Builders of wafer process tools feed each pure gas through its own line in a crowded gas box. They need a surface-mount gas stick for nitrogen or argon. It must shut off by hand, set and report pressure, switch remotely, admit purge gas, filter, and meter the flow. A technician must see from the front whether the hand shut-off is open, and must be able to padlock it shut (shackle 4 to 5 mm). Any one component must come off from above without disturbing the others. No rubber or grease may touch the gas.

The stick joins a 1/4 inch face-seal inlet (female nut on the stick) and a 6.35 mm weld end at the outlet. Brackets hold it with M4 screws from below. Purge gas arrives from a manifold underneath. Components follow the 1.125 inch surface-mount pattern: 28.6 mm square, four M4 on a 21.8 mm square, 4.6 mm ports at the centre and 7.75 mm to one side. The flow controller's place is 105 mm long with ports 92 mm apart.

We are a precision machining shop with a cleanroom, building 1,000 sticks a year. No mould or casting tool can be paid for.

| Need | Target |
|---|---|
| Length, width, height | at most 420, 38, 160 mm |
| Mass | at most 3.3 kg |
| Gas supply | up to 9 bar gauge |
| Set pressure | 0 to 6 bar gauge |
| Nitrogen flow into vacuum | 8 standard l/min at 2 bar gauge set pressure |
| Particles | stop 5 nm and larger |
| Control air | 4.5 to 6 bar; gas shuts off if air fails |
| Helium leak to outside | at most 1e-9 mbar l/s |
| Electricity | 24 V, at most 5 W |
| Surroundings | 0 to 50 °C |
| Parts and assembly | at most 4,500 euros |

**Design reasoning**

**Order of the stations**

The hand valve comes first, so that a padlock cuts everything after it off from the supply. The regulator and a pressure transducer follow. Next come a supply valve and a purge valve: with supply shut, purge gas sweeps the filter and flow controller. The filter stands just before the controller, whose passages are the finest. A last valve closes the line to the tool. That makes seven square stations and one long one.

**A base that carries the gas**

Tube and face-seal joints between components are the familiar answer. The components alone take 7 × 28.6 + 105 = 305 mm. Even one 31 mm gland at each of seven joints brings that to 522 mm, against a limit of 420.

So the gas runs through the base. One solid bar could join neighbouring ports with slanted holes. To keep their mouths inside the seals they must enter at about 60°, which needs a bar about 25 mm thick. Over the 258 mm of base used here, the extra 12.3 mm adds about 0.7 kg and takes the stick to 3.6 kg, over the limit.

I choose separate 316L blocks, 12.7 mm high and mostly 29 mm long, with straight drilled passages that leave through the end faces. Five of the ten are identical, which serves the cost aim. Gas enters a block's left end, rises through the centre port, returns through the side port and leaves at the right. In the purge block the line uses both side ports, and purge gas rises through the centre. The M4 holes run right through, leaving at least 6.3 mm of thread for the brackets' screws.

The blocks form two rows, and the flow controller bridges the 68 mm between them. Two M3 tie rods draw each row together at 1.7 kN each. That is 338 MPa on 5.03 mm², within the 600 MPa yield of A4-80.

**Metal seals with a fixed squeeze**

Rubber is ruled out, so each port joint has a metal C-seal, 1.6 mm high when free, between two recesses 0.6 mm deep. When the faces meet, the squeeze is 0.4 mm whatever the fitter's hand does.

**A valve with no sliding seal to the gas**

All four valves share one lower end. A domed foil of nickel alloy C-22, 0.15 mm thick, is clamped at its rim. A polyimide button pushes it 0.5 mm down onto a PCTFE seat. The rim is the only seal between the gas and the button.

At 9 bar the gas lifts the foil over a circle midway between the 16.5 mm chamber and the 7 mm seat: 108 mm² × 0.9 MPa = 98 N. The closing spring (2.4 mm wire, three active coils, 29 N/mm) is squeezed 7.7 mm when shut. It gives about 220 N, leaving 120 N for the dome, the seat and the friction of the sliding rings.

**Two pistons in a 29 mm pitch**

Fully open, the spring pushes back with 236 N. A single piston at 4.5 bar would need a bore of at least 27 mm. With the 2.25 mm walls used here it would be over 31 mm across, and the stations are only 29 mm apart.

Two pistons in a 23.5 mm bore give 717 mm² net of the rods, or 323 N. Air reaches both through the hollow rod. Cylinders, caps and pistons are hard-anodised aluminium to save mass. If air fails, the spring shuts the valve.

**A handle that shows its state**

A 1 mm pitch thread would need three quarters of a turn, and the handle's direction would say little. A 3 mm pitch moves the spindle 0.75 mm in a quarter turn. The wing lies along the line when open and across it when shut.

Of that travel, 0.5 mm closes the valve. The other 0.25 mm loads two disc springs to about 270 N, which follow the seat as it creeps or shrinks in the cold. The padlock's shackle passes through a 5.5 mm hole beside the shut wing. A 4 mm shackle allows 6° of play, or 0.05 mm of lift, which the disc springs take up.

**Setting 6 bar in six turns**

The regulator's diaphragm feels gas on about 160 mm², so 6 bar pushes with 96 N. The poppet spring adds 16 N and supply gas on the poppet 2 N, 114 N in all. The range spring, at 23 N/mm, gives 143 N after six turns of 1 mm and its 0.28 mm of preload. Backed off, it gives 6 N and the poppet stays shut, unless the outlet is under vacuum.

**Metering the flow**

A bought capillary sensor reads a fixed share of the gas, set by a 0.25 mm ring gap round a bypass. A solenoid valve closes the loop. Its plunger and pole are ferritic 430 steel, and the tube round them is non-magnetic 316L, so the flux has to cross the working gap.

The orifice bore is 1.2 mm. Choked nitrogen passes roughly 8 l/min per mm² per bar absolute, so 8 l/min at 3 bar absolute needs 0.33 mm², a lift of 0.09 mm. The plunger spring then pushes with 2.3 + 15 × 0.09 = 3.7 N. I estimate the hot coil's pull at 3.8 N. A stronger coil would eat into the 5 W; this one takes 3 W.

**How the pieces are made**

At this volume, without moulds or castings, nearly everything is cut from bar. Blocks are milled and drilled, so passages are straight and seal lands flat. Valve bodies are turned, with rim, seat pocket and thread in one chucking so that they run true, and their feet are milled. Gas-side steel is mostly 316L, electropolished; the plunger, its pole and two springs are other stainless grades.

The bonnets, the bonnet nut and the spindle never meet the gas, so they are 303, which cuts faster. Silver plating on the spindle and adjusting screw, and intended for the inlet and bonnet nuts and actuator bonnets, keeps their threads from seizing. The foils are blanked and pressed, and the controller's aluminium cover is laser-cut and bent. The pressure cell, 3 nm filter element, flow sensor, coil, seals and screws are bought.

**Putting it together**

1. Slip the nut on the gland and weld the gland to the inlet block.
2. String blocks and seals on the tie rods and tighten.
3. Build the valves. The two pistons are screwed together through the cylinder's dividing wall before the spring and cap go on.
4. Build the regulator, and weld the filter and transducer.
5. Build the controller and hook its cover under its base.
6. Lay the port seals, set down the components and tighten their screws crosswise.
7. Test with helium.

**Check against the brief**

| Target | Verdict |
|---|---|
| Size | Met: 378.5 of 420 long, 33.8 of 38 wide with the handle's lug, 142.6 of 160 high with a corner of the inlet nut down |
| Mass | Met: 2.9 of 3.3 kg |
| 9 bar supply | To be tested: 8 MPa in the filter can, about 170 MPa in an open valve's foil |
| 0 to 6 bar set | Met on force, with 29 N over for the foil's stiffness while the poppet is shut and about 23 N with it fully open |
| 8 l/min | To be tested: the hot coil has little in hand, 3.8 N against 3.7 N. If it falls short, a thinner shim or a stronger coil must go in |
| 5 nm particles | Met by the element's 3 nm rating |
| Control air | To be tested. Shutting without air: 120 N for the dome, the seat and ring friction. Opening at 4.5 bar: 323 N against 236 N leaves 87 N for ring friction |
| Leak rate | To be tested |
| 24 V, 5 W | Met: 4 W, of which the coil takes 3 W and the transducer 0.2 W |
| 0 to 50 °C | To be tested, chiefly seat creep and coil pull |
| Padlock, visible state | Met: a 5 mm shackle fits the 5.5 mm hole; from the front, the wing stands out to the left only when open |
| Removal from above | Met, with a ball-end key: 28.6 mm parts stand 29 mm apart |
| No rubber or grease at the gas | Met: metal seals and plastic seats; the greased rings are on the air side |
| Connections | Met as drawn: 1/4 inch face-seal nut, 6.35 mm weld end, 1.125 inch pattern, controller ports 92 mm apart |
| Cost | Not costed: machining times and quotes must be summed against 4,500 euros; repeated blocks, three identical actuators and 303 off the gas path serve it |

Some weak spots remain. The actuators and the regulator overhang their foot screws slightly, hence the ball-end key. The inlet nut hangs below the blocks, so the brackets must hold the stick clear. The actuator bonnets, the inlet nut and the bonnet nut are still listed as bare steel; silver on their threads must be specified before release. The foil's cycle life is unproven: the buyer must name the cycles needed, and a test must reach them.

design.py (build123d, millimetres) builds the pieces and their assembly, and ends with product, the parts list, where each made piece names the folder of its shop programs. Its other words: bodies: what moves as one, the first standing still; joins: how the copies of a body hold; joints: a tree, each at 0 in the pose drawn; after: joints that move first; holds_by: the pair that keeps a setting, or hand, or load; stops: copies that meet at the end of a range; followers: pushed along until they touch; springs: their two ends; cables: drawn only; order: each copy with the way it comes from, and how far; show: about six seconds of the product at work; stands: false if it is held, hung or bolted down; mounted: what a wall, door or bench holds; along: threaded on before the wire is fixed; bends: pressed aside as the other moves; part_of: the larger machine; yearly: how many are made in a year; spec: the ratings, loads, sizes and flows of such a product; harnesses: wires and cables with their ends, holds and runs, cut to length. Part 1 of 2:

FILE: design.py
"""Surface-mount gas stick."""
from collections import namedtuple
from math import radians, sqrt, tan

from build123d import *


Thread = namedtuple("Thread", "male d pitch start end")  # on the piece's own z axis
Drilled = namedtuple("Drilled", "at way d depth kind", defaults=["drill"])  # drill, flat, land (milled) or tap
UP, DOWN, LEFT, RIGHT, FRONT, BACK = (0, 0, 1), (0, 0, -1), (-1, 0, 0), (1, 0, 0), (0, -1, 0), (0, 1, 0)
ON_FLOOR = (Align.CENTER, Align.CENTER, Align.MIN)
COARSE = {2: 0.4, 3: 0.5, 4: 0.7}
DRILL_POINT, TAP_RUNOUT = 140, 3  # degrees; pitches drilled beyond a thread
EDGE, LEAD = 0.3, 0.6  # edge break, lead-in
FIT, PLAY, GRIP = 0.05, 0.2, 0.06  # running fit, loose fit, interference of plastic seats

# Surface mount 1.125 with C-seals
PITCH, WIDTH, FLANGE_H = 29, 28.6, 7
BOLT_SQUARE, BOLT_HOLE, M3_HOLE, M3_HEAD_HOLE = 21.8, 4.4, 3.2, 6
PORT_STEP, PORT_D, RUN_D, TUBE_D = 7.75, 4.6, 4.5, 6.35
LAND_D, WIDE_LAND_D, WIDE_PORT_D, LAND_DEPTH = 7.4, 15.2, 12.4, 0.6
SIDES = (-BOLT_SQUARE / 2, BOLT_SQUARE / 2)  # each bolt hole holds an M4 socket screw
CORNERS = [(x, y) for x in SIDES for y in SIDES]
MFC_L, MFC_PORTS = 105, 92  # MFC down port
PORT_INSET = (MFC_L - MFC_PORTS) / 2

# Stations along the stick
MANUAL_X, REGULATOR_X, TRANSDUCER_X, SUPPLY_X, PURGE_X, FILTER_X = (k * PITCH for k in range(6))
MFC_X = FILTER_X + (PITCH + MFC_L) / 2
FINAL_X = MFC_X + (PITCH + MFC_L) / 2
OUTLET_X = FINAL_X + PITCH / 2 + PORT_INSET
AIR_VALVES = (SUPPLY_X, PURGE_X, FINAL_X)
STATIONS = (MANUAL_X, REGULATOR_X, TRANSDUCER_X, SUPPLY_X, PURGE_X, FILTER_X, FINAL_X)
MFC_FEET = (MFC_X - MFC_PORTS / 2, MFC_X + MFC_PORTS / 2)

# Base blocks and outlet flange
BLOCK_H, SHORT_L, RUN_Z, INLET_STUB, SNIFF_D = 12.7, 18.5, 7, 6.5, 2.5
TIE_Y, TIE_Z, TIE_IN, TIE_TAP, NUT_HOLE, NUT_DEPTH = 6.3, BLOCK_H / 2, 6.5, 8, 9.5, 4  # tie rods of A4-80 at 1.7 kN each
LONG_TIE, SHORT_TIE = (TIE_IN + n * PITCH + SHORT_L for n in (5, 1))
OUTLET_L, OUTLET_H, OUTLET_Z, OUTLET_STUB = 12.5, 9.7, 5, 7.5  # weld end 6.35

# Inlet: face seal 1/4 female
GLAND_L, GLAND_HEAD, GLAND_COLLAR, GLAND_NECK = 31, (11.4, 2.5), (12.65, 4.8), (8.9, 11)  # diameter, end from the tip
BEAD_D, BEAD_H, BEAD_R = 7.85, 0.4, 1
UNION_AF, UNION_D, UNION_L, UNION_HEX, UNION_BACK_D, UNION_BORE = 19.05, 21.8, 20.6, 17.3, 18.5, 9.1
UNION_DEPTH, UNION_TEST_D = 12.7, 2.3
UNION_THREAD = Thread(False, 14.29, 1.411, 0, 10.5)
BEAD_X = MANUAL_X - PITCH / 2 - INLET_STUB - GLAND_L

# Lower end of the four diaphragm valves
FOIL, DOME, STROKE = 0.15, 0.6, 0.5
RIM_D, CHAMBER_D, CHAMBER_DEPTH, DOME_ROOM = 18.8, 16.5, 1.6, 0.8
SEAT_D, SEAT_H, SWAGE_WALL, SEAT_SQUEEZE = 7, 2.25, 0.5, 0.02
CROWN_R = 50  # the diaphragm rolls onto the button's crown
CROWN_RISE = round(PORT_D**2 / (8 * CROWN_R), 2)  # over the seat's bore
SEAT_SINK, SWAGE_SINK = SEAT_H - DOME + STROKE - CROWN_RISE - SEAT_SQUEEZE, 0.5  # under the lip
RISER_X, RISER_D, RISER_FOOT, SIDE_PORT_DEPTH = 6.2, 3.5, 2.5, 5.5
BUTTON_D, BUTTON_H, PEG_D, PEG_H = 7.6, 2, 5, 4
BUTTON_RISE = DOME + FOIL
VENT_D, FEED_D, TEST_D = 1, 1.2, 1.5

# Manual valve
PLINTH_H, POCKET_R = 11, 3.8
MANUAL_NECK_D, MANUAL_NECK_Z, MANUAL_LIP = 20.5, 17.3, 25.5
MANUAL_THREAD = Thread(True, 20, 1, 19.3, 24.5)
NUT_Z, NUT_D, NUT_AF, NUT_H, NUT_HEX, NUT_TOP_D = 20, 24.6, 22, 10.5, 8, 21.8
NUT_THREAD = Thread(False, 20, 1, 0, 5)
BONNET_Z, BONNET_FLANGE, BONNET_NECK_D = MANUAL_LIP + FOIL, 2.5, 14.5
SQUARE_AF = 11  # keys the lock plate to the bonnet
PLATE_Z, PLATE_H = 40.2, 3.5
PANEL_THREAD = Thread(True, 16, 1, 7, PLATE_Z - BONNET_Z)
SPINDLE_THREAD = Thread(True, 12, 3, 0, 9)  # self-locking at 5.4 degrees
TRAVEL = SPINDLE_THREAD.pitch / 4  # what exceeds the stroke goes into two disc springs, which then press with 270 N
WASHER_D, WASHER_BORE, WASHER_T, WASHER_STACK = 10, 5.2, 0.5, 1.45  # DIN 2093 A10, 1.5 free
HANDLE_Z, HANDLE_H, HANDLE_AF, HANDLE_R, HANDLE_BEVEL = PLATE_Z + PLATE_H + TRAVEL + 2 * PLAY, 18, 16, 4, 1.5
WING_T, WING_L, WING_H, WING_BEVEL, EYE_R, EYE_Z, EYE_D = 3.5, 19.5, 14.5, 4.5, 14.5, 7.5, 7
LABEL_RIM, LABEL_DEPTH = 0.5, 0.3
SPINDLE_D, SPINDLE_IN, KNURL_GRIP = 7, 12, 0.09  # straight knurl
SPINDLE_Z = MANUAL_LIP + BUTTON_RISE + BUTTON_H + WASHER_STACK
SPINDLE_L = HANDLE_Z + SPINDLE_IN - SPINDLE_Z
BONNET_THREAD = Thread(False, SPINDLE_THREAD.d, SPINDLE_THREAD.pitch, SPINDLE_Z - BONNET_Z, 13.5)
PLATE_FRONT, PLATE_RIGHT, PLATE_BACK, PLATE_R, PLATE_INSIDE_R, STOP_L, STOP_W, STOP_H = 8.5, 9.5, 10, 1, 2.6, 5.5, 3.5, 2.5
PLATE_LEFT, SHACKLE_HOLE = 9, 5.5  # a padlock's shackle of 4 to 5 mm stands in the way of the shut wing
DETENT_R, BALL_D, DIMPLE_D, DETENT_HOLE, DETENT_DEPTH, DETENT_EYE = 7.3, 3, 1.6, 3.1, 11, 2
BALL_Z = PLATE_Z + PLATE_H + sqrt(BALL_D**2 - DIMPLE_D**2) / 2

# Pneumatic valves
BODY_D, BODY_H, SEAM_Z, SEAM_W, AIR_LIP, CLAMP_H = 23.5, 25.5, 16.5, 0.5, 15, 4
BODY_THREAD = Thread(False, 20, 1, 18.2, BODY_H)
FOOT_Z, FOOT_COLLAR_D, FOOT_COLLAR_Z, FOOT_D, FOOT_AF, FOOT_HEX = AIR_LIP + FOIL + CLAMP_H, 21, 8.5, 27, 24, (11, 17)
CYLINDER_Z, CYLINDER_D, CYLINDER_H = 38, 28, 38
CAP_H, CAP_R, PIN_R, PIN_D, PIN_DEPTH = 2.3, 2, 9.25, 3.5, 1.8
PISTON_D, PISTON_H, ROD_D, PISTON_GAP = 23.5, 3.6, 8, STROKE + 0.3
CORD, GROOVE_W, GROOVE_DEPTH = 1.5, 2, 1.3  # greased O-rings squeezed by 13 %
WALL_Z, WALL_H, BOSS_D, BOSS_H, AIR_D, AIR_ROOM_D, AIR_ROOM_H = 14.5, 3, 11.8, 1, 1.6, 10, 1.5
LOW_DISC_Z, HIGH_DISC_Z = CYLINDER_Z + WALL_Z - BOSS_H - PISTON_H, CYLINDER_Z + WALL_Z + WALL_H + PISTON_GAP
FOOT_SHOULDER, FOOT_H = CYLINDER_Z - FOOT_Z, LOW_DISC_Z - PISTON_GAP - FOOT_Z
STEM_Z, TAIL_H = AIR_LIP + BUTTON_RISE + BUTTON_H, 11.2
STEM_SHOULDER = HIGH_DISC_Z + AIR_ROOM_H - STEM_Z
PISTON_RINGS = (FOOT_Z + FOOT_H - PISTON_H / 2, LOW_DISC_Z + PISTON_H / 2, HIGH_DISC_Z + PISTON_H / 2)
ROD_RINGS = (42, CYLINDER_Z + WALL_Z + (WALL_H + STROKE) / 2, 65.5)
CAP_Z, CAP_BOSS_L, CAP_POCKET_D, CAP_CEILING = CYLINDER_Z + CYLINDER_H, 14, 22, -0.5
FINE_RELIEF, SPIGOT_L, VENTS = 1.5, 4.4, (WALL_Z - LEAD, 29)
FOOT_THREAD = Thread(True, 20, 1, 0, 6.5)
FOOT_TOP_THREAD = Thread(True, 25, 0.75, FOOT_SHOULDER + FINE_RELIEF, FOOT_SHOULDER + SPIGOT_L)
CYLINDER_THREADS = (Thread(False, 25, 0.75, 0, SPIGOT_L + LEAD), Thread(False, 25, 0.75, CYLINDER_H - SPIGOT_L - LEAD, CYLINDER_H))
CAP_THREAD = Thread(True, 25, 0.75, -SPIGOT_L, -FINE_RELIEF)
STEM_THREAD = Thread(True, 4, 0.7, STEM_SHOULDER + FINE_RELIEF, STEM_SHOULDER + 4.7)
PISTON_THREAD = Thread(False, 4, 0.7, AIR_ROOM_H, 7.2)  # 0.4 N m, with thread locker
FITTING_D, FITTING_IN, FITTING_RIM, FITTING_NECK, FITTING_RING, HOSE_D = 8.09, 10, (9, 0.6), (6.5, 1.7), (10, 3.7), 4

# Regulator
REG_NECK_Z, REG_LIP, REG_RIM_D, REG_CHAMBER_D, REG_CHAMBER_DEPTH = 27.5, 36, 20.8, 18.5, 2
REG_THREAD = Thread(True, 22, 1, 29.5, 34)
REG_SEAT_D, REG_SEAT_H, REG_SEAT_BORE, REG_SEAT_Z, REG_SWAGE_SINK, REG_RISER_X = 8, 2.5, 2.8, REG_LIP - 3.7, 1, 6.8
WELL_D, WELL_Z, POPPET_AF, POPPET_GUIDE, POPPET_STEM_D = 6, 18.5, 3.6, 2, 1.5
POPPET_D = WELL_D - 2 * FIT
POPPET_Z = REG_SEAT_Z - (POPPET_D - REG_SEAT_BORE) / 2 - POPPET_GUIDE
REG_CLAMP_H, DISC_D, DISC_H, SPRING_PEG_D, SPRING_ROOM_D = 5, 16.5, 2.5, 9.5, 15
REG_FOIL, REG_STROKE, PAD_D, FOLD_H, LEDGE_Z = 0.08, 0.25, 10, 0.3, 2.5  # a flat centre in one fold feels the gas on 158 mm2
DISC_Z, DISC_TOP = REG_LIP + REG_FOIL, REG_CLAMP_H - PLAY
HOUSING_Z, HOUSING_D, HOUSING_SHOULDER, HOUSING_H, HOUSING_NECK_D, HOUSING_AF, HOUSING_BEVEL = 29, 28.5, 34, 50, 20, 18, 1
HOUSING_THREAD = Thread(False, 22, 1, 0, 6.6)
HOUSING_TAP = Thread(False, 8, 1, 39.5, HOUSING_H)
TURNS, NOSE_D, NOSE_H, COLLAR_D, COLLAR_TOP, SHANK_D, SHANK_FLAT, SHANK_L, FLAT_L = 6, 4, 1.5, 12, 4, 6, 2.3, 12, 4.2
SCREW_Z = HOUSING_Z + HOUSING_TAP.start - COLLAR_TOP
KNOB_SEAT_Z = HOUSING_Z + HOUSING_H + TURNS * HOUSING_TAP.pitch
SCREW_THREAD = Thread(True, 8, 1, COLLAR_TOP + 2, KNOB_SEAT_Z - SCREW_Z)
KNOB_Z, KNOB_D, KNOB_H, SKIRT_D, SKIRT_H, KNOB_BEVEL, SKIRT_BORE = 74.5, 25, 29.5, 24, 13, 1.2, 20.6
KNOB_SCREW_Z = KNOB_SEAT_Z + 7

# Transducer
CONE_D, CONE_FOOT, CONE_TOP, STALK_D, CASE_Z, CASE_D, CASE_H = 20, 9, 12.7, 10, 22, 21.5, 50
HEAD_D, HEAD_H, HEAD_TOP, SENSE_D, SLANT_L = 19.5, 1.5, 30, 3, 10
HEAD_THREAD = Thread(True, 18, 1, CASE_Z + HEAD_H + 2, HEAD_TOP)
CASE_THREAD = Thread(False, 18, 1, HEAD_H, 9.5)
CASE_TAP = Thread(False, 10, 1, CASE_H - 5, CASE_H)
CELL_D, CELL_BORE, CELL_H, CELL_PIN, CELL_PIN_H, CELL_PIN_STEP = 10, 7, 7, 0.6, 4, 2.54
BOARD_T, AMP_W, AMP_H, AMP_Z = 1.6, 16, 22, HEAD_TOP + CELL_H + 0.5
GLAND_H, CABLE_D, CABLE_JOG, CABLE_JOG_Z, CABLE_TOP = 18, 3, 7, 104, 122  # the jog keeps the cable's least bend radius

# Filter
CAN_Z, CAN_D, CAN_H, CAN_R, CAN_BORE, CAN_TOP = 14, 20, 51.5, 3, 18, 3
CAN_SPIGOT_H, FILTER_RISER_X, FILTER_RISER_D, ELEMENT_D, ELEMENT_H, ELEMENT_WALL = 1.5, 6.6, 3, 9, 43, 1.5

# Mass flow controller
END_L, END_H, COVER_L, COVER_TOP = 30.5, 28.6, 64, 126
BASE_L, BASE_W, BASE_H, FLOW_Z = MFC_L - 2 * END_L, 26.2, 30, END_H / 2
THROUGH_WEB, M3_TAP = 10, 5.5
THROUGH_SCREWS = [(y, FLOW_Z + z) for y in (-10.2, 10.2) for z in (-4.5, 4.5)]  # 1.7 kN each
BYPASS_D, BYPASS_L, BYPASS_GAP, BYPASS_HEAD, BYPASS_GROOVE, BYPASS_NECK_D, BYPASS_ROOM, BYPASS_GRIP = 12, 16.5, 0.25, 3, 3, 8, 19, 0.05
SENSOR_X, SENSOR_PLATE, SENSOR_CASE, SENSOR_SCREW_Y, SENSOR_TAP_D = -10.7, (17, 25, 4), (17, 11, 26), 9, 1.5
CONTROL_X, CONTROL_DEPTH, CONTROL_OUT, CONTROL_HOLE, CONTROL_SQUARE = 11.5, 3, 4.7, 2.5, 14.5
ORIFICE_D, ORIFICE_H, ORIFICE_BORE, ORIFICE_BEVEL, ORIFICE_Z = 5, 3.5, 1.2, 1.7, BASE_H - 5
CORE_FLANGE, CORE_BOSS, CORE_TUBE, CORE_BORE = (26, 4), (14, 7.5), (12, 26), 10
PLUNGER_Z, PLUNGER_H, PLUNGER_HOLE, PLUNGER_FLOOR = ORIFICE_Z + ORIFICE_H, 20, 4.4, 10
SHIM_D, SHIM_BORE, SHIM_T = 4, 2, 0.5  # chosen in steps of 0.02 to set the plunger spring to 2.3 N
POLE_Z = PLUNGER_Z + PLUNGER_H + STROKE
POLE_IN, POLE_SHOULDER = BASE_H + CORE_TUBE[1] - POLE_Z, 16.8
POLE_THREAD = Thread(True, 6, 1, POLE_SHOULDER + 2, 23)
COIL_D, COIL_H, YOKE_T, COIL_LEADS = 23, 30, 2, 9
COIL_Z = POLE_Z + POLE_SHOULDER + YOKE_T - COIL_H  # the nut clamps the yoke on the pole's shoulder, iron to iron
SHEET, BEND_R, RETURN_W, RETURN_Z, CLINCH_HOLE = 1, 1, 12, 38, 4.2  # sheet cover with bent corners
HOOK_L, REBATE_W, REBATE_H = 4, 3.2, SHEET + 2 * PLAY  # the cover's tongue hooks under the base
PANEL_Y, STANDOFF_L = BASE_W / 2, 8
BOARD_W, BOARD_H, BOARD_Z, BOARD_Y = 60, 42, 102, PANEL_Y + SHEET - STANDOFF_L
BOARD_HOLES = [(x, y) for x in (-16, 16) for y in (-17, 17)]
COVER_SCREWS = [(x, z) for x in (-25, 25) for z in (44, 114)]
PANEL_SCREWS = [(x, 5) for x in (-14, 14)]
JACK_Y, JACK_WINDOW = BOARD_Y - BOARD_T - 6.5, (13, 14)  # signal jack in the left wall
TRIMMERS, TRIM_HOLE = (-14, 14), 3.5  # zero and span are set through the left wall
TRIM_SCREWS = [(BOARD_Y - BOARD_T - 2.4, BOARD_Z + z + 1.1) for z in TRIMMERS]
JACK_PEGS, JACK_PEG_D = [(-22.85, y) for y in (-5.7, 5.7)], 3.2
CORE_SCREWS = [(x * CONTROL_SQUARE / 2, y * CONTROL_SQUARE / 2) for x in (-1, 1) for y in (-1, 1)]
SENSOR_TAPS = (-PORT_STEP / 2, PORT_STEP / 2)

# Springs: wire, outside, active coils, free length, and the heights of their two seats
Spring = namedtuple("Spring", "wire outer coils free foot top")
DETENT_SPRING = Spring(0.4, 2.8, 10, 11.5, BALL_Z + sqrt(BALL_D**2 - DETENT_EYE**2) / 2, HANDLE_Z + DETENT_DEPTH)
CLOSING_SPRING = Spring(2.4, 18, 3, 23.8, HIGH_DISC_Z + PISTON_H, CAP_Z + CAP_CEILING)
POPPET_SPRING = Spring(0.7, 5.7, 7, 16.8, WELL_Z, POPPET_Z)
RANGE_SPRING = Spring(2, 14, 4, 21.4, DISC_Z + DISC_TOP, SCREW_Z - DISC_H)
PLUNGER_SPRING = Spring(0.8, 4.2, 6, 10.15, PLUNGER_Z + PLUNGER_FLOOR + SHIM_T, POLE_Z)


# ---- Holes ----

def port(at, way, depth, d=PORT_D, land=LAND_D):
    """A gas passage with the counterbore of its C-seal."""
    return [Drilled(at, way, d, depth), Drilled(at, way, land, LAND_DEPTH, "land")]


def top_ports(*xs):
    return [h for x in xs for h in port((x, 0, BLOCK_H), DOWN, BLOCK_H - RUN_Z + PORT_D / 2)]


def ties(x, way, *size):
    return [Drilled((x, y, TIE_Z), way, *size) for y in (-TIE_Y, TIE_Y)]


def risers(xs, top, d=RISER_D):
    """Side ports of a body, each led up to its chamber."""
    return [h for x in xs for h in (*port((PORT_STEP * x / abs(x), 0, 0), UP, SIDE_PORT_DEPTH), Drilled((x, 0, top), DOWN, d, top - RISER_FOOT))]


# Tapped through: the gas box's brackets are screwed on from below
BLOCK_TAPS = [Drilled((x, y, BLOCK_H), DOWN, 4, BLOCK_H, "tap") for x, y in CORNERS]
BLOCK_OUT = BLOCK_TAPS + top_ports(PORT_STEP) + port((PITCH / 2, 0, RUN_Z), LEFT, PITCH / 2 - PORT_STEP, RUN_D)
BLOCK_TIES = ties(-PITCH / 2, RIGHT, M3_HOLE, PITCH)
BASE_BLOCK_HOLES = BLOCK_OUT + BLOCK_TIES + top_ports(0) + port((-PITCH / 2, 0, RUN_Z), RIGHT, PITCH / 2, RUN_D)
INLET_BLOCK_HOLES = BLOCK_OUT + top_ports(0) + ties(PITCH / 2, LEFT, 3, TIE_TAP, "tap") + [
    Drilled((-PITCH / 2 - INLET_STUB, 0, RUN_Z), RIGHT, RUN_D, PITCH / 2 + INLET_STUB)]
PURGE_BLOCK_HOLES = BLOCK_OUT + BLOCK_TIES + top_ports(-PORT_STEP) + port((-PITCH / 2, 0, RUN_Z), RIGHT, PITCH / 2 - PORT_STEP, RUN_D) + [
    *port((0, 0, BLOCK_H), DOWN, BLOCK_H), Drilled((0, 0, 0), UP, LAND_D, LAND_DEPTH, "land"),  # purge gas comes from below
    Drilled((0, -WIDTH / 2, TIE_Z), BACK, SNIFF_D, WIDTH / 2 - TIE_Y)]  # helium sniffing port into the tie rod's bore
SHORT_HOLES = [Drilled((0, y, BLOCK_H), DOWN, 4, BLOCK_H, "tap") for y in SIDES] + top_ports(0) + port((-PORT_INSET, 0, RUN_Z), RIGHT, PORT_INSET, RUN_D)
SHORT_BLOCK_HOLES = SHORT_HOLES + ties(-PORT_INSET, RIGHT, M3_HOLE, SHORT_L) + ties(SHORT_L - PORT_INSET, LEFT, NUT_HOLE, NUT_DEPTH, "flat")
END_BLOCK_HOLES = SHORT_HOLES + ties(-PORT_INSET, RIGHT, 3, TIE_TAP, "tap")
OUTLET_HOLES = [Drilled((0, y, 0), UP, BOLT_HOLE, OUTLET_H) for y in SIDES] + port((0, 0, 0), UP, OUTLET_Z + PORT_D / 2) + [
    Drilled((OUTLET_L / 2 + OUTLET_STUB, 0, OUTLET_Z), LEFT, RUN_D, OUTLET_L / 2 + OUTLET_STUB)]
UNION_HOLES = [Drilled((0, UNION_AF / 2, UNION_DEPTH), FRONT, UNION_TEST_D, UNION_AF / 4)]

FLANGE_HOLES = [Drilled((x, y, 0), UP, BOLT_HOLE, FLANGE_H + EDGE) for x, y in CORNERS] + [Drilled((0, 0, 0), UP, LAND_D, LAND_DEPTH, "land")]
MANUAL_BODY_HOLES = FLANGE_HOLES + risers([RISER_X], MANUAL_LIP - CHAMBER_DEPTH)
VALVE_BODY_HOLES = FLANGE_HOLES + risers([RISER_X], AIR_LIP - CHAMBER_DEPTH)
PURGE_BODY_HOLES = FLANGE_HOLES + risers([-RISER_X, RISER_X], AIR_LIP - CHAMBER_DEPTH)
REG_BODY_HOLES = FLANGE_HOLES + risers([REG_RISER_X], REG_LIP - REG_CHAMBER_DEPTH)
FILTER_BODY_HOLES = FLANGE_HOLES + risers([FILTER_RISER_X], CAN_Z + CAN_SPIGOT_H, FILTER_RISER_D)
TRANSDUCER_HOLES = FLANGE_HOLES + port((PORT_STEP, 0, 0), UP, PORT_D) + [
    Drilled((0, 0, 0), UP, PORT_D, CONE_FOOT + LEAD), Drilled((PORT_STEP, 0, LAND_DEPTH), (-sqrt(0.5), 0, sqrt(0.5)), SENSE_D, SLANT_L, "flat")]

HANDLE_HOLES = [Drilled((0, 0, 0), UP, SPINDLE_D, SPINDLE_IN, "flat"), Drilled((-DETENT_R, 0, 0), UP, DETENT_HOLE, DETENT_DEPTH, "flat"),
                Drilled((-EYE_R, WING_T / 2, EYE_Z), FRONT, EYE_D, WING_T + EDGE)]
PLATE_HOLES = [Drilled((x, y, PLATE_H), DOWN, DIMPLE_D, DIMPLE_D / 2) for x, y in ((-DETENT_R, 0), (0, DETENT_R))] + [
    Drilled((0, -PLATE_FRONT, PLATE_H / 2), BACK, 2, PLATE_FRONT / 2, "tap"),
    Drilled((-(WING_T + SHACKLE_HOLE) / 2, EYE_R, PLATE_H), DOWN, SHACKLE_HOLE, PLATE_H)]
FOOT_HOLES = [Drilled((0, FOOT_AF / 2, sum(FOOT_HEX) / 2), FRONT, TEST_D, (FOOT_AF - ROD_D) / 2 + LEAD)]  # leak test port
CYLINDER_HOLES = [Drilled((0, CYLINDER_D / 2, z), FRONT, VENT_D, (CYLINDER_D - PISTON_D) / 2 + LEAD) for z in VENTS]  # vents
STEM_HOLES = [Drilled((0, ROD_D / 2, z - STEM_Z), FRONT, FEED_D, ROD_D / 2) for z in (LOW_DISC_Z - VENT_D, HIGH_DISC_Z + PLAY)]
PISTON_HOLES = [Drilled((0, y, PISTON_H), DOWN, 2.5, PIN_DEPTH, "flat") for y in (-7.5, 7.5)]  # for a pin spanner
CAP_HOLES = [Drilled((x, 0, CAP_H), DOWN, PIN_D, PIN_DEPTH, "flat") for x in (-PIN_R, PIN_R)]  # for a pin spanner
HOUSING_HOLES = [Drilled((0, HOUSING_D / 2, HOUSING_H / 2), FRONT, TEST_D, HOUSING_D / 4)]  # vent
KNOB_HOLES = [Drilled((0, KNOB_D / 2, KNOB_SCREW_Z - KNOB_Z), FRONT, 4, KNOB_D / 2 - LEAD, "tap")]

END_HOLES = [Drilled((0, y, 0), UP, BOLT_HOLE, END_H) for y in SIDES] + port((0, 0, 0), UP, FLOW_Z + PORT_D / 2) + port(
    (END_L - PORT_INSET, 0, FLOW_Z), LEFT, END_L - PORT_INSET, RUN_D, WIDE_LAND_D)
MFC_INLET_HOLES = END_HOLES + [h for y, z in THROUGH_SCREWS for h in (
    Drilled((-PORT_INSET, y, z), RIGHT, M3_HEAD_HOLE, END_L - THROUGH_WEB, "flat"), Drilled((END_L - PORT_INSET, y, z), LEFT, M3_HOLE, THROUGH_WEB + EDGE))]
MFC_OUTLET_HOLES = END_HOLES + [Drilled((END_L - PORT_INSET, y, z), LEFT, 3, TIE_TAP, "tap") for y, z in THROUGH_SCREWS]
BYPASS_BORE = Drilled((-BASE_L / 2, 0, FLOW_Z), RIGHT, BYPASS_D, BYPASS_ROOM, "flat")
MFC_BASE_HOLES = [
    *port((-BASE_L / 2, 0, FLOW_Z), RIGHT, BASE_L / 2 + CONTROL_X + EDGE, RUN_D, WIDE_LAND_D),
    *port((BASE_L / 2, 0, FLOW_Z), LEFT, BASE_L / 2 - CONTROL_X - CONTROL_OUT + EDGE, RUN_D, WIDE_LAND_D),
    *port((CONTROL_X, 0, BASE_H), DOWN, BASE_H - FLOW_Z, CONTROL_HOLE, WIDE_LAND_D),
    Drilled((CONTROL_X, 0, BASE_H), DOWN, WIDE_PORT_D, CONTROL_DEPTH, "land"),
    Drilled((CONTROL_X, 0, BASE_H), DOWN, ORIFICE_D, BASE_H - ORIFICE_Z, "land"),
    Drilled((CONTROL_X + CONTROL_OUT, 0, BASE_H), DOWN, CONTROL_HOLE, BASE_H - FLOW_Z),
    *[h for x in SENSOR_TAPS for h in port((SENSOR_X + x, 0, BASE_H), DOWN, BASE_H - FLOW_Z - BYPASS_D / 2 + LEAD, SENSOR_TAP_D)],
    *[Drilled((SENSOR_X, y, BASE_H), DOWN, 3, M3_TAP, "tap") for y in (-SENSOR_SCREW_Y, SENSOR_SCREW_Y)],
    *[Drilled((CONTROL_X + x, y, BASE_H), DOWN, 3, M3_TAP, "tap") for x, y in CORE_SCREWS],
    *[Drilled((x, PANEL_Y, z), FRONT, 3, M3_TAP + LEAD, "tap") for x, z in PANEL_SCREWS],
    *[Drilled((-way[0] * BASE_L / 2, y, z), way, M3_HOLE, BASE_L / 2 + LEAD) for way in (LEFT, RIGHT) for y, z in THROUGH_SCREWS]]
BYPASS_HOLES = [Drilled((0, BYPASS_NECK_D / 2, BYPASS_HEAD + BYPASS_GROOVE / 2), FRONT, CONTROL_HOLE, BYPASS_NECK_D)]
CORE_HOLES = [Drilled((x, y, 0), UP, M3_HOLE, CORE_FLANGE[1] + EDGE) for x, y in CORE_SCREWS]


# ---- Features, used inside BuildPart ----

def steps(*rows, start=0, mode=Mode.ADD):
    """Diameters along z, each given with the height at which it ends."""
    for d, end in rows:
        with Locations((0, 0, start)):
            Cylinder(d / 2, end - start, align=ON_FLOOR, mode=mode)
        start = end


def bores(*rows, start=0):
    steps(*rows, start=start, mode=Mode.SUBTRACT)


def circles(piece, *places):
    """The round edges at these diameters and heights."""
    return [e for e in piece.edges().filter_by(GeomType.CIRCLE) for d, z in places
            if abs(e.radius - d / 2) < 1e-4 and (e.arc_center - Vector(0, 0, z)).length < 1e-4]


def ring_groove(bore_d, z):
    with BuildSketch(Plane.XZ) as groove:
        with Locations((bore_d / 2, z)):
            Rectangle(2 * GROOVE_DEPTH, GROOVE_W)
    revolve(groove.sketch, Axis.Z, mode=Mode.SUBTRACT)


def hexagon(across, start, end):
    with BuildSketch(Plane.XY.offset(start)) as waste:
        Circle(across)
        RegularPolygon(across / 2, 6, major_radius=False, mode=Mode.SUBTRACT)
    extrude(waste.sketch, end - start, mode=Mode.SUBTRACT)


def slab(x, y, z, mode=Mode.ADD):
    """A box between two values on each axis."""
    with Locations((min(x), min(y), min(z))):
        Box(*(max(v) - min(v) for v in (x, y, z)), align=Align.MIN, mode=mode)


def both(size):
    return -size / 2, size / 2


def drill(holes):
    for at, way, d, depth, kind in holes:
        outline = [(0, 0), (d / 2, 0), (d / 2, depth)]
        if kind == "tap":
            d, depth = d - COARSE[d], depth + TAP_RUNOUT * COARSE[d]
            outline += [(d / 2, outline[-1][1]), (d / 2, depth)]
        point = d / 2 / tan(radians(DRILL_POINT / 2)) if kind in ("drill", "tap") else 0
        across = Plane(at, z_dir=way).x_dir
        with BuildSketch(Plane(at, across, across.cross(Vector(way)))) as half:
            Polygon(*outline, (0, depth + point), align=None)
        revolve(half.sketch, Axis(at, way), mode=Mode.SUBTRACT)


def minor(thread):
    return round(thread.d - 1.08 * thread.pitch, 2)


def tap_drill(thread):
    return thread.d - thread.pitch


def relief(thread):
    return thread.d - 1.6 * thread.pitch  # DIN 76


# ---- Base ----

def block(x, holes, stub=0):
    with BuildPart() as p:
        slab(x, both(WIDTH), (0, BLOCK_H))
        chamfer(p.edges().filter_by(Axis.Z), EDGE)
        if stub:
            with Locations(Plane((x[0], 0, RUN_Z), z_dir=LEFT)):
                steps((TUBE_D, stub))
        drill(holes)
    return p.part


def make_inlet_block():
    return block(both(PITCH), INLET_BLOCK_HOLES, INLET_STUB)


def make_base_block():
    return block(both(PITCH), BASE_BLOCK_HOLES)


def make_purge_block():
    return block(both(PITCH), PURGE_BLOCK_HOLES)


def make_short_block():
    return block((-PORT_INSET, SHORT_L - PORT_INSET), SHORT_BLOCK_HOLES)


def make_end_block():
    return block((-PORT_INSET, SHORT_L - PORT_INSET), END_BLOCK_HOLES)


def make_outlet_flange():
    with BuildPart() as p:
        Box(OUTLET_L, WIDTH, OUTLET_H, align=ON_FLOOR)
        with Locations(Plane((OUTLET_L / 2, 0, OUTLET_Z), z_dir=RIGHT)):
            steps((TUBE_D, OUTLET_STUB))
        drill(OUTLET_HOLES)
    return p.part


def make_inlet_gland():
    with BuildPart() as p:
        steps(GLAND_HEAD, GLAND_COLLAR, GLAND_NECK, (TUBE_D, GLAND_L), start=BEAD_H)
        with Locations((0, 0, BEAD_R)):
            Torus(BEAD_D / 2, BEAD_R)
        bores((PORT_D, GLAND_L))
        chamfer(circles(p, GLAND_NECK, GLAND_COLLAR), EDGE)
    return p.part


def make_inlet_nut():
    with BuildPart() as p:
        steps((UNION_D, UNION_HEX), (UNION_BACK_D, UNION_L))
        bores((UNION_THREAD.d, UNION_THREAD.end), (minor(UNION_THREAD), UNION_DEPTH + GLAND_COLLAR[1]), (UNION_BORE, UNION_L))
        chamfer(circles(p, (UNION_D, 0), (UNION_D, UNION_HEX)), 2 * LEAD)
        chamfer(circles(p, (UNION_BACK_D, UNION_L)), LEAD)
        hexagon(UNION_AF, 0, UNION_HEX)
        drill(UNION_HOLES)
    return p.part


# ---- Diaphragm valves ----

def flange(height=FLANGE_H):
    """The square foot of a component; a higher one has pockets for the screw heads."""
    Box(WIDTH, WIDTH, height, align=ON_FLOOR)
    if height > FLANGE_H:
        with BuildSketch(Plane.XY.offset(FLANGE_H)) as pockets:
            with GridLocations(*[BOLT_SQUARE + WIDTH - 2 * POCKET_R] * 2, 2, 2):
                RectangleRounded(WIDTH, WIDTH, POCKET_R)
        extrude(pockets.sketch, height, mode=Mode.SUBTRACT)


def chamber(lip, d=CHAMBER_D, depth=CHAMBER_DEPTH, seat_d=SEAT_D, seat_sink=SEAT_SINK, swage_sink=SWAGE_SINK):
    """The room under a diaphragm, with the thin wall that is swaged onto the seat."""
    bores((d, lip), start=lip - depth)
    steps((seat_d + 2 * SWAGE_WALL, lip - swage_sink), start=lip - depth)
    bores((PORT_D, lip - seat_sink), (seat_d, lip))


def make_manual_body():
    with BuildPart() as p:
        flange(PLINTH_H)
        steps((MANUAL_NECK_D, MANUAL_NECK_Z), (relief(MANUAL_THREAD), MANUAL_THREAD.start), (MANUAL_THREAD.d, MANUAL_THREAD.end), (RIM_D, MANUAL_LIP))
        chamfer(circles(p, (MANUAL_THREAD.d, MANUAL_THREAD.end), (MANUAL_NECK_D, MANUAL_NECK_Z)), EDGE)
        chamber(MANUAL_LIP)
        drill(MANUAL_BODY_HOLES)
    return p.part


def make_valve_body(holes=VALVE_BODY_HOLES):
    with BuildPart() as p:
        flange()
        steps((BODY_D, SEAM_Z), (BODY_D - SEAM_W, SEAM_Z + SEAM_W), (BODY_D, BODY_H))
        chamfer(circles(p, (BODY_D, BODY_H)), EDGE)
        bores((minor(BODY_THREAD), BODY_THREAD.start), (BODY_THREAD.d, BODY_H), start=AIR_LIP)
        chamber(AIR_LIP)
        drill(holes)
    return p.part


def make_purge_valve_body():
    return make_valve_body(PURGE_BODY_HOLES)


def seat(d, bore, height, bevel):
    with BuildPart() as p:
        steps((d + GRIP, height))
        bores((bore, height))
        chamfer(circles(p, (d + GRIP, height)), bevel)
        chamfer(circles(p, (d + GRIP, 0)), EDGE)
    return p.part


def make_valve_seat():
    return seat(SEAT_D, PORT_D, SEAT_H, LEAD)


def dome(z):
    """A diaphragm's face from the axis to its rim. Returns both ends."""
    ends = (0, z + DOME), (CHAMBER_D / 2, z)
    TangentArc(*ends, tangent=(1, 0))
    return ends


def fold(z):
    ends = (0, z), (REG_CHAMBER_D / 2, z)
    Line(ends[0], (PAD_D / 2, z))
    SagittaArc((PAD_D / 2, z), ends[1], FOLD_H)
    return ends


def foil(form, rim_d, thickness):
    with BuildPart() as p:
        with BuildSketch(Plane.XZ):
            with BuildLine():
                under, over = form(0), form(thickness)
                Polyline(under[1], (rim_d / 2, 0), (rim_d / 2, thickness), over[1])
                Line(under[0], over[0])
            make_face()
        revolve(axis=Axis.Z)
    return p.part


def make_valve_diaphragm():
    return foil(dome, RIM_D, FOIL)


def make_button():
    with BuildPart() as p:
        steps((BUTTON_D, BUTTON_H), (PEG_D - 2 * FIT, BUTTON_H + PEG_H))
        chamfer(circles(p, (BUTTON_D, 0), (PEG_D - 2 * FIT, BUTTON_H + PEG_H)), EDGE)
        with Locations((0, 0, CROWN_R)):
            Sphere(CROWN_R, mode=Mode.INTERSECT)
    return p.part


def peg_hole():
    drill([Drilled((0, 0, 0), UP, PEG_D, PEG_H + LEAD)])


def make_manual_bonnet():
    top = PANEL_THREAD.end + PLATE_H
    with BuildPart() as p:
        steps((RIM_D, BONNET_FLANGE), (BONNET_NECK_D, PANEL_THREAD.start), (PANEL_THREAD.d, PANEL_THREAD.end))
        with BuildSketch():
            RectangleRounded(SQUARE_AF - 2 * FIT, SQUARE_AF - 2 * FIT, PLATE_INSIDE_R)
        extrude(amount=top)
        bores((CHAMBER_D, DOME_ROOM), (BONNET_THREAD.d + 2 * PLAY, BONNET_THREAD.start), (BONNET_THREAD.d, BONNET_THREAD.end), (tap_drill(BONNET_THREAD), top))
        chamfer(circles(p, (PANEL_THREAD.d, PANEL_THREAD.end), (RIM_D, BONNET_FLANGE)), EDGE)
    return p.part


def make_bonnet_nut():
    with BuildPart() as p:
        steps((NUT_D, NUT_HEX), (NUT_TOP_D, NUT_H))
        bores((NUT_THREAD.d, NUT_THREAD.end), (minor(NUT_THREAD), BONNET_Z + BONNET_FLANGE - NUT_Z), (PANEL_THREAD.d + PLAY, NUT_H))
        chamfer(circles(p, (NUT_D, 0), (NUT_D, NUT_HEX), (NUT_TOP_D, NUT_H)), LEAD)
        hexagon(NUT_AF, 0, NUT_HEX)
    return p.part


def make_spindle():
    with BuildPart() as p:
        steps((SPINDLE_THREAD.d, SPINDLE_THREAD.end), (SPINDLE_D + KNURL_GRIP, SPINDLE_L))
        chamfer(circles(p, (SPINDLE_THREAD.d, 0), (SPINDLE_THREAD.d, SPINDLE_THREAD.end), (SPINDLE_D + KNURL_GRIP, SPINDLE_L)), LEAD)
        peg_hole()
    return p.part


def make_lock_plate():
    lug = (WING_T / 2, WING_T / 2 + STOP_W)
    with BuildPart() as p:
        with BuildSketch() as plan:
            Polygon((-WING_L, -PLATE_FRONT), (PLATE_RIGHT, -PLATE_FRONT), (PLATE_RIGHT, PLATE_BACK), (lug[1], PLATE_BACK), (lug[1], WING_L),
                    (-PLATE_LEFT, WING_L), (-PLATE_LEFT, -lug[0]), (-WING_L, -lug[0]), align=None)
            inside = [(lug[1], PLATE_BACK), (-PLATE_LEFT, -lug[0])]
            fillet([plan.vertices().sort_by_distance(v)[0] for v in inside], PLATE_INSIDE_R)
            outside = [(-WING_L, -PLATE_FRONT), (PLATE_RIGHT, -PLATE_FRONT), (PLATE_RIGHT, PLATE_BACK), (-PLATE_LEFT, WING_L)]
            fillet([plan.vertices().sort_by_distance(v)[0] for v in outside], PLATE_R)
            RectangleRounded(SQUARE_AF, SQUARE_AF, PLATE_INSIDE_R, mode=Mode.SUBTRACT)
        extrude(amount=PLATE_H)
        slab((-WING_L, STOP_L - WING_L), (-lug[0], -lug[0] - STOP_W), (0, PLATE_H + STOP_H))
        slab(lug, (WING_L - STOP_L, WING_L), (0, PLATE_H + STOP_H))
        drill(PLATE_HOLES)
    return p.part


def make_handle():
    inset = HANDLE_BEVEL + LABEL_RIM
    with BuildPart() as p:
        with BuildSketch():
            RectangleRounded(HANDLE_AF, HANDLE_AF, HANDLE_R, rotation=45)
        extrude(amount=HANDLE_H)
        chamfer(p.edges().group_by(Axis.Z)[-1], HANDLE_BEVEL)
        with BuildSketch(Plane.XY.offset(HANDLE_H)):
            RectangleRounded(HANDLE_AF - 2 * inset, HANDLE_AF - 2 * inset, HANDLE_R - inset, rotation=45)
        extrude(amount=-LABEL_DEPTH, mode=Mode.SUBTRACT)
        with BuildSketch(Plane.XZ):
            Polygon((0, 0), (0, WING_H), (WING_BEVEL - WING_L, WING_H), (-WING_L, WING_H - WING_BEVEL), (-WING_L, 0), align=None)
        extrude(amount=WING_T / 2, both=True)
        drill(HANDLE_HOLES)
    return p.part


def make_clamp_ring():
    with BuildPart() as p:
        steps((RIM_D, CLAMP_H))
        bores((CHAMBER_D, DOME_ROOM), (ROD_D + PLAY, CLAMP_H))
        chamfer(circles(p, (RIM_D, 0)), EDGE)
    return p.part


def make_actuator_bonnet():
    top = FOOT_TOP_THREAD
    with BuildPart() as p:
        steps((FOOT_THREAD.d, FOOT_THREAD.end), (relief(FOOT_THREAD), FOOT_COLLAR_Z), (FOOT_COLLAR_D, FOOT_HEX[0]), (FOOT_D, FOOT_SHOULDER),
              (relief(top), top.start), (top.d, top.end), (PISTON_D - 2 * FIT, FOOT_H))
        bores((ROD_D, FOOT_H - AIR_ROOM_H), (AIR_ROOM_D, FOOT_H))
        chamfer(circles(p, (FOOT_THREAD.d, 0), (FOOT_D, FOOT_HEX[0]), (ROD_D, FOOT_H - AIR_ROOM_H)), LEAD)
        chamfer(circles(p, (top.d, top.end), (PISTON_D - 2 * FIT, FOOT_H)), EDGE)
        ring_groove(PISTON_D, PISTON_RINGS[0] - FOOT_Z)
        hexagon(FOOT_AF, *FOOT_HEX)
        drill(FOOT_HOLES)
    return p.part


def make_cylinder():
    low, high = CYLINDER_THREADS
    mouths = (low.end + low.pitch, high.start - high.pitch)
    with BuildPart() as p:
        steps((CYLINDER_D, CYLINDER_H))
        bores((low.d, low.end), (minor(low), mouths[0]), (PISTON_D, WALL_Z), (ROD_D, WALL_Z + WALL_H),
              (PISTON_D, mouths[1]), (minor(high), high.start), (high.d, high.end))
        with Locations(Pos(Z=mouths[0]), Pos(Z=mouths[1]) * Rot(X=180)):  # lead-ins for the O-rings
            Cone(minor(low) / 2, PISTON_D / 2, LEAD, align=ON_FLOOR, mode=Mode.SUBTRACT)
        chamfer(circles(p, (CYLINDER_D, 0), (ROD_D, WALL_Z)), EDGE)
        drill(CYLINDER_HOLES)
    return p.part


def make_lower_piston():
    disc = LOW_DISC_Z - STEM_Z
    with BuildPart() as p:
        steps((ROD_D - 2 * FIT, disc), (PISTON_D - 2 * FIT, disc + PISTON_H), (BOSS_D, disc + PISTON_H + BOSS_H), (ROD_D - 2 * FIT, STEM_SHOULDER),
              (relief(STEM_THREAD), STEM_THREAD.start), (STEM_THREAD.d, STEM_THREAD.end))
        chamfer(circles(p, (ROD_D - 2 * FIT, 0), (STEM_THREAD.d, STEM_THREAD.end)), EDGE)
        ring_groove(PISTON_D, PISTON_RINGS[1] - STEM_Z)
        for z in ROD_RINGS[:2]:
            ring_groove(ROD_D, z - STEM_Z)
        peg_hole()
        drill([Drilled((0, 0, STEM_THREAD.end), DOWN, AIR_D, STEM_THREAD.end - disc + AIR_D), *STEM_HOLES])
    return p.part


def make_upper_piston():
    with BuildPart() as p:
        steps((PISTON_D - 2 * FIT, PISTON_H), (ROD_D - 2 * FIT, TAIL_H))
        bores((AIR_ROOM_D, AIR_ROOM_H), (PISTON_THREAD.d, PISTON_THREAD.end), (tap_drill(PISTON_THREAD), TAIL_H))
        chamfer(circles(p, (ROD_D - 2 * FIT, TAIL_H)), EDGE)
        ring_groove(PISTON_D, PISTON_RINGS[2] - HIGH_DISC_Z)
        ring_groove(ROD_D, ROD_RINGS[2] - HIGH_DISC_Z)
        drill(PISTON_HOLES)
    return p.part


def make_cylinder_cap():
    with BuildPart() as p:
        steps((CAP_THREAD.d, CAP_THREAD.end), (relief(CAP_THREAD), 0), (CYLINDER_D, CAP_H), start=CAP_THREAD.start)
        fillet(circles(p, (CYLINDER_D, CAP_H)), CAP_R)
        bores((CAP_POCKET_D, CAP_CEILING), start=CAP_THREAD.start)
        steps((BOSS_D, 0), start=-CAP_BOSS_L)
        bores((ROD_D, CAP_H), start=-CAP_BOSS_L)
        chamfer(circles(p, (CAP_THREAD.d, CAP_THREAD.start), (BOSS_D, -CAP_BOSS_L), (ROD_D, -CAP_BOSS_L)), EDGE)
        drill(CAP_HOLES)
    return p.part


# ---- Regulator ----

def make_regulator_body():
    with BuildPart() as p:
        flange(PLINTH_H)
        steps((REG_THREAD.d, REG_NECK_Z), (relief(REG_THREAD), REG_THREAD.start), (REG_THREAD.d, REG_THREAD.end), (REG_RIM_D, REG_LIP))
        chamfer(circles(p, (REG_THREAD.d, REG_THREAD.end)), EDGE)
        chamber(REG_LIP, REG_CHAMBER_D, REG_CHAMBER_DEPTH, REG_SEAT_D, REG_LIP - REG_SEAT_Z, REG_SWAGE_SINK)
        bores((WELL_D, REG_SEAT_Z), start=WELL_Z)
        drill(REG_BODY_HOLES)
    return p.part


def make_regulator_seat():
    return seat(REG_SEAT_D, REG_SEAT_BORE, REG_SEAT_H, EDGE)


def make_poppet():
    cone = (POPPET_D - POPPET_STEM_D) / 2
    with BuildPart() as p:
        steps((POPPET_D, POPPET_GUIDE), (POPPET_STEM_D, REG_LIP - POPPET_Z))
        with Locations((0, 0, POPPET_GUIDE)):
            Cone(POPPET_D / 2, POPPET_STEM_D / 2, cone, align=ON_FLOOR)
        Box(WIDTH, POPPET_AF, WIDTH, mode=Mode.INTERSECT)  # gas passes the two flats
    return p.part


def make_regulator_diaphragm():
    return foil(fold, REG_RIM_D, REG_FOIL)


def make_stop_ring():
    with BuildPart() as p:
        steps((REG_RIM_D, REG_CLAMP_H))
        bores((REG_CHAMBER_D, DOME_ROOM), (PAD_D + PLAY, LEDGE_Z), (DISC_D + 2 * PLAY, REG_CLAMP_H))
        chamfer(circles(p, (REG_RIM_D, 0), (REG_RIM_D, REG_CLAMP_H)), EDGE)
    return p.part


def make_diaphragm_plate():
    with BuildPart() as p:
        steps((PAD_D, LEDGE_Z + REG_STROKE), (DISC_D, DISC_TOP), (SPRING_PEG_D, DISC_TOP + DISC_H))
        chamfer(circles(p, (PAD_D, 0), (SPRING_PEG_D, DISC_TOP + DISC_H)), EDGE)
    return p.part


def make_spring_button():
    with BuildPart() as p:
        steps((SPRING_ROOM_D - PLAY, DISC_H), (SPRING_PEG_D, 2 * DISC_H))
        chamfer(circles(p, (SPRING_ROOM_D - PLAY, 0), (SPRING_PEG_D, 2 * DISC_H)), LEAD)
    return p.part


def make_adjusting_screw():
    top = SCREW_THREAD.end + SHANK_L
    with BuildPart() as p:
        steps((NOSE_D, NOSE_H), (COLLAR_D, COLLAR_TOP), (relief(SCREW_THREAD), SCREW_THREAD.start), (SCREW_THREAD.d, SCREW_THREAD.end), (SHANK_D - FIT, top))
        chamfer(circles(p, (NOSE_D, 0), (SCREW_THREAD.d, SCREW_THREAD.end), (SHANK_D - FIT, top)), EDGE)
        slab(both(SHANK_D), (SHANK_FLAT, SHANK_D), [KNOB_SCREW_Z - SCREW_Z + z for z in both(FLAT_L)], Mode.SUBTRACT)  # its walls keep the knob on
    return p.part


def make_regulator_bonnet():
    with BuildPart() as p:
        steps((HOUSING_D, HOUSING_SHOULDER), (HOUSING_NECK_D, HOUSING_H))
        bores((HOUSING_THREAD.d, HOUSING_THREAD.end), (minor(HOUSING_THREAD), DISC_Z + REG_CLAMP_H - HOUSING_Z),
              (SPRING_ROOM_D, HOUSING_TAP.start), (HOUSING_TAP.d, HOUSING_H))
        chamfer(circles(p, (HOUSING_D, HOUSING_SHOULDER)), HOUSING_BEVEL)
        chamfer(circles(p, (HOUSING_D, 0), (HOUSING_NECK_D, HOUSING_H)), EDGE)
        hexagon(HOUSING_AF, HOUSING_SHOULDER, HOUSING_H)
        drill(HOUSING_HOLES)
    return p.part


def make_knob():
    with BuildPart() as p:
        steps((SKIRT_D, SKIRT_H), (KNOB_D, KNOB_H))
        chamfer(circles(p, (KNOB_D, KNOB_H)), KNOB_BEVEL)
        chamfer(circles(p, (SKIRT_D, 0)), EDGE)
        bores((SKIRT_BORE, KNOB_SEAT_Z - KNOB_Z))
        bores((KNOB_D - 2 * (KNOB_BEVEL + LABEL_RIM), KNOB_H), start=KNOB_H - LABEL_DEPTH)
        drill([Drilled((0, 0, KNOB_SEAT_Z - KNOB_Z), UP, SHANK_D, SHANK_L + LEAD), *KNOB_HOLES])
    return p.part


# ---- Transducer and filter ----

def make_transducer_body():
    with BuildPart() as p:
        flange()
        steps((CONE_D, CONE_FOOT), (STALK_D, CASE_Z), (HEAD_D, CASE_Z + HEAD_H), (relief(HEAD_THREAD), HEAD_THREAD.start), (HEAD_THREAD.d, HEAD_TOP))
        with Locations((0, 0, CONE_FOOT)):
            Cone(CONE_D / 2, STALK_D / 2, CONE_TOP - CONE_FOOT, align=ON_FLOOR)
        chamfer(circles(p, (HEAD_THREAD.d, HEAD_TOP)), LEAD)
        bores((SENSE_D, HEAD_TOP))
        drill(TRANSDUCER_HOLES)
    return p.part


def make_transducer_case():
    with BuildPart() as p:
        steps((CASE_D, CASE_H))
        bores((HEAD_D + PLAY, HEAD_H), (CASE_THREAD.d, CASE_THREAD.end), (minor(CASE_THREAD), CASE_TAP.start), (CASE_TAP.d, CASE_H))
        chamfer(circles(p, (CASE_D, CASE_H)), EDGE)
    return p.part


def make_amplifier_board():
    with BuildPart() as p:
        Box(AMP_W, AMP_H, BOARD_T, align=ON_FLOOR)
    return p.part


def make_filter_body():
    top = CAN_Z + CAN_SPIGOT_H
    with BuildPart() as p:
        flange()
        steps((CAN_D, CAN_Z), (CAN_BORE - FIT, top))
        chamfer(circles(p, (CAN_BORE - FIT, top)), EDGE)
        bores((PORT_D, top))
        drill(FILTER_BODY_HOLES)
    return p.part


def make_filter_can():
    with BuildPart() as p:
        steps((CAN_D, CAN_H))
        fillet(circles(p, (CAN_D, CAN_H)), CAN_R)
        bores((CAN_BORE, CAN_H - CAN_TOP))
        chamfer(circles(p, (CAN_BORE, 0)), PLAY)
    return p.part


# ---- Mass flow controller ----

def make_mfc_inlet_end(holes=MFC_INLET_HOLES):
    with BuildPart() as p:
        slab((-PORT_INSET, END_L - PORT_INSET), both(WIDTH), (0, END_H))
        drill(holes)
    return p.part


def make_mfc_outlet_end():
    return make_mfc_inlet_end(MFC_OUTLET_HOLES)


def make_mfc_base():
    with BuildPart() as p:
        Box(BASE_L, BASE_W, BASE_H, align=ON_FLOOR)
        slab(both(BASE_L), (-BASE_W / 2, REBATE_W - BASE_W / 2), (0, REBATE_H), Mode.SUBTRACT)
        chamfer(p.edges().sort_by_distance((0, -BASE_W / 2, REBATE_H))[0], LEAD)
        drill([BYPASS_BORE, *MFC_BASE_HOLES])
    return p.part


def make_bypass():
    with BuildPart() as p:
        steps((BYPASS_D + BYPASS_GRIP, BYPASS_HEAD), (BYPASS_NECK_D, BYPASS_HEAD + BYPASS_GROOVE), (BYPASS_D - 2 * BYPASS_GAP, BYPASS_L))
        chamfer(circles(p, (BYPASS_D - 2 * BYPASS_GAP, BYPASS_L)), EDGE)
        drill([Drilled((0, 0, 0), UP, RUN_D, BYPASS_HEAD + BYPASS_GROOVE), *BYPASS_HOLES])
    return p.part


def make_orifice():
    return seat(ORIFICE_D, ORIFICE_BORE, ORIFICE_H, ORIFICE_BEVEL)


def make_plunger():
    with BuildPart() as p:
        steps((CORE_BORE - PLAY, PLUNGER_H))
        bores((PLUNGER_HOLE, PLUNGER_H), start=PLUNGER_FLOOR)
        chamfer(circles(p, (CORE_BORE - PLAY, 0), (CORE_BORE - PLAY, PLUNGER_H)), EDGE)
    return p.part

def make_core_tube():
    with BuildPart() as p:
        steps(CORE_FLANGE, CORE_BOSS, CORE_TUBE)
        bores((WIDE_LAND_D, LAND_DEPTH), (CORE_BORE, CORE_TUBE[1]))
        chamfer(circles(p, CORE_TUBE), LEAD)  # the weld is dressed flush
        drill(CORE_HOLES)
    return p.part


def make_pole():
    with BuildPart() as p:
        steps((CORE_BORE - FIT, POLE_IN), (CORE_TUBE[0], POLE_SHOULDER), (relief(POLE_THREAD), POLE_THREAD.start), (POLE_THREAD.d, POLE_THREAD.end))
        chamfer(circles(p, (CORE_BORE - FIT, 0), (POLE_THREAD.d, POLE_THREAD.end)), EDGE)
        chamfer(circles(p, (CORE_TUBE[0], POLE_IN)), LEAD)
    return p.part
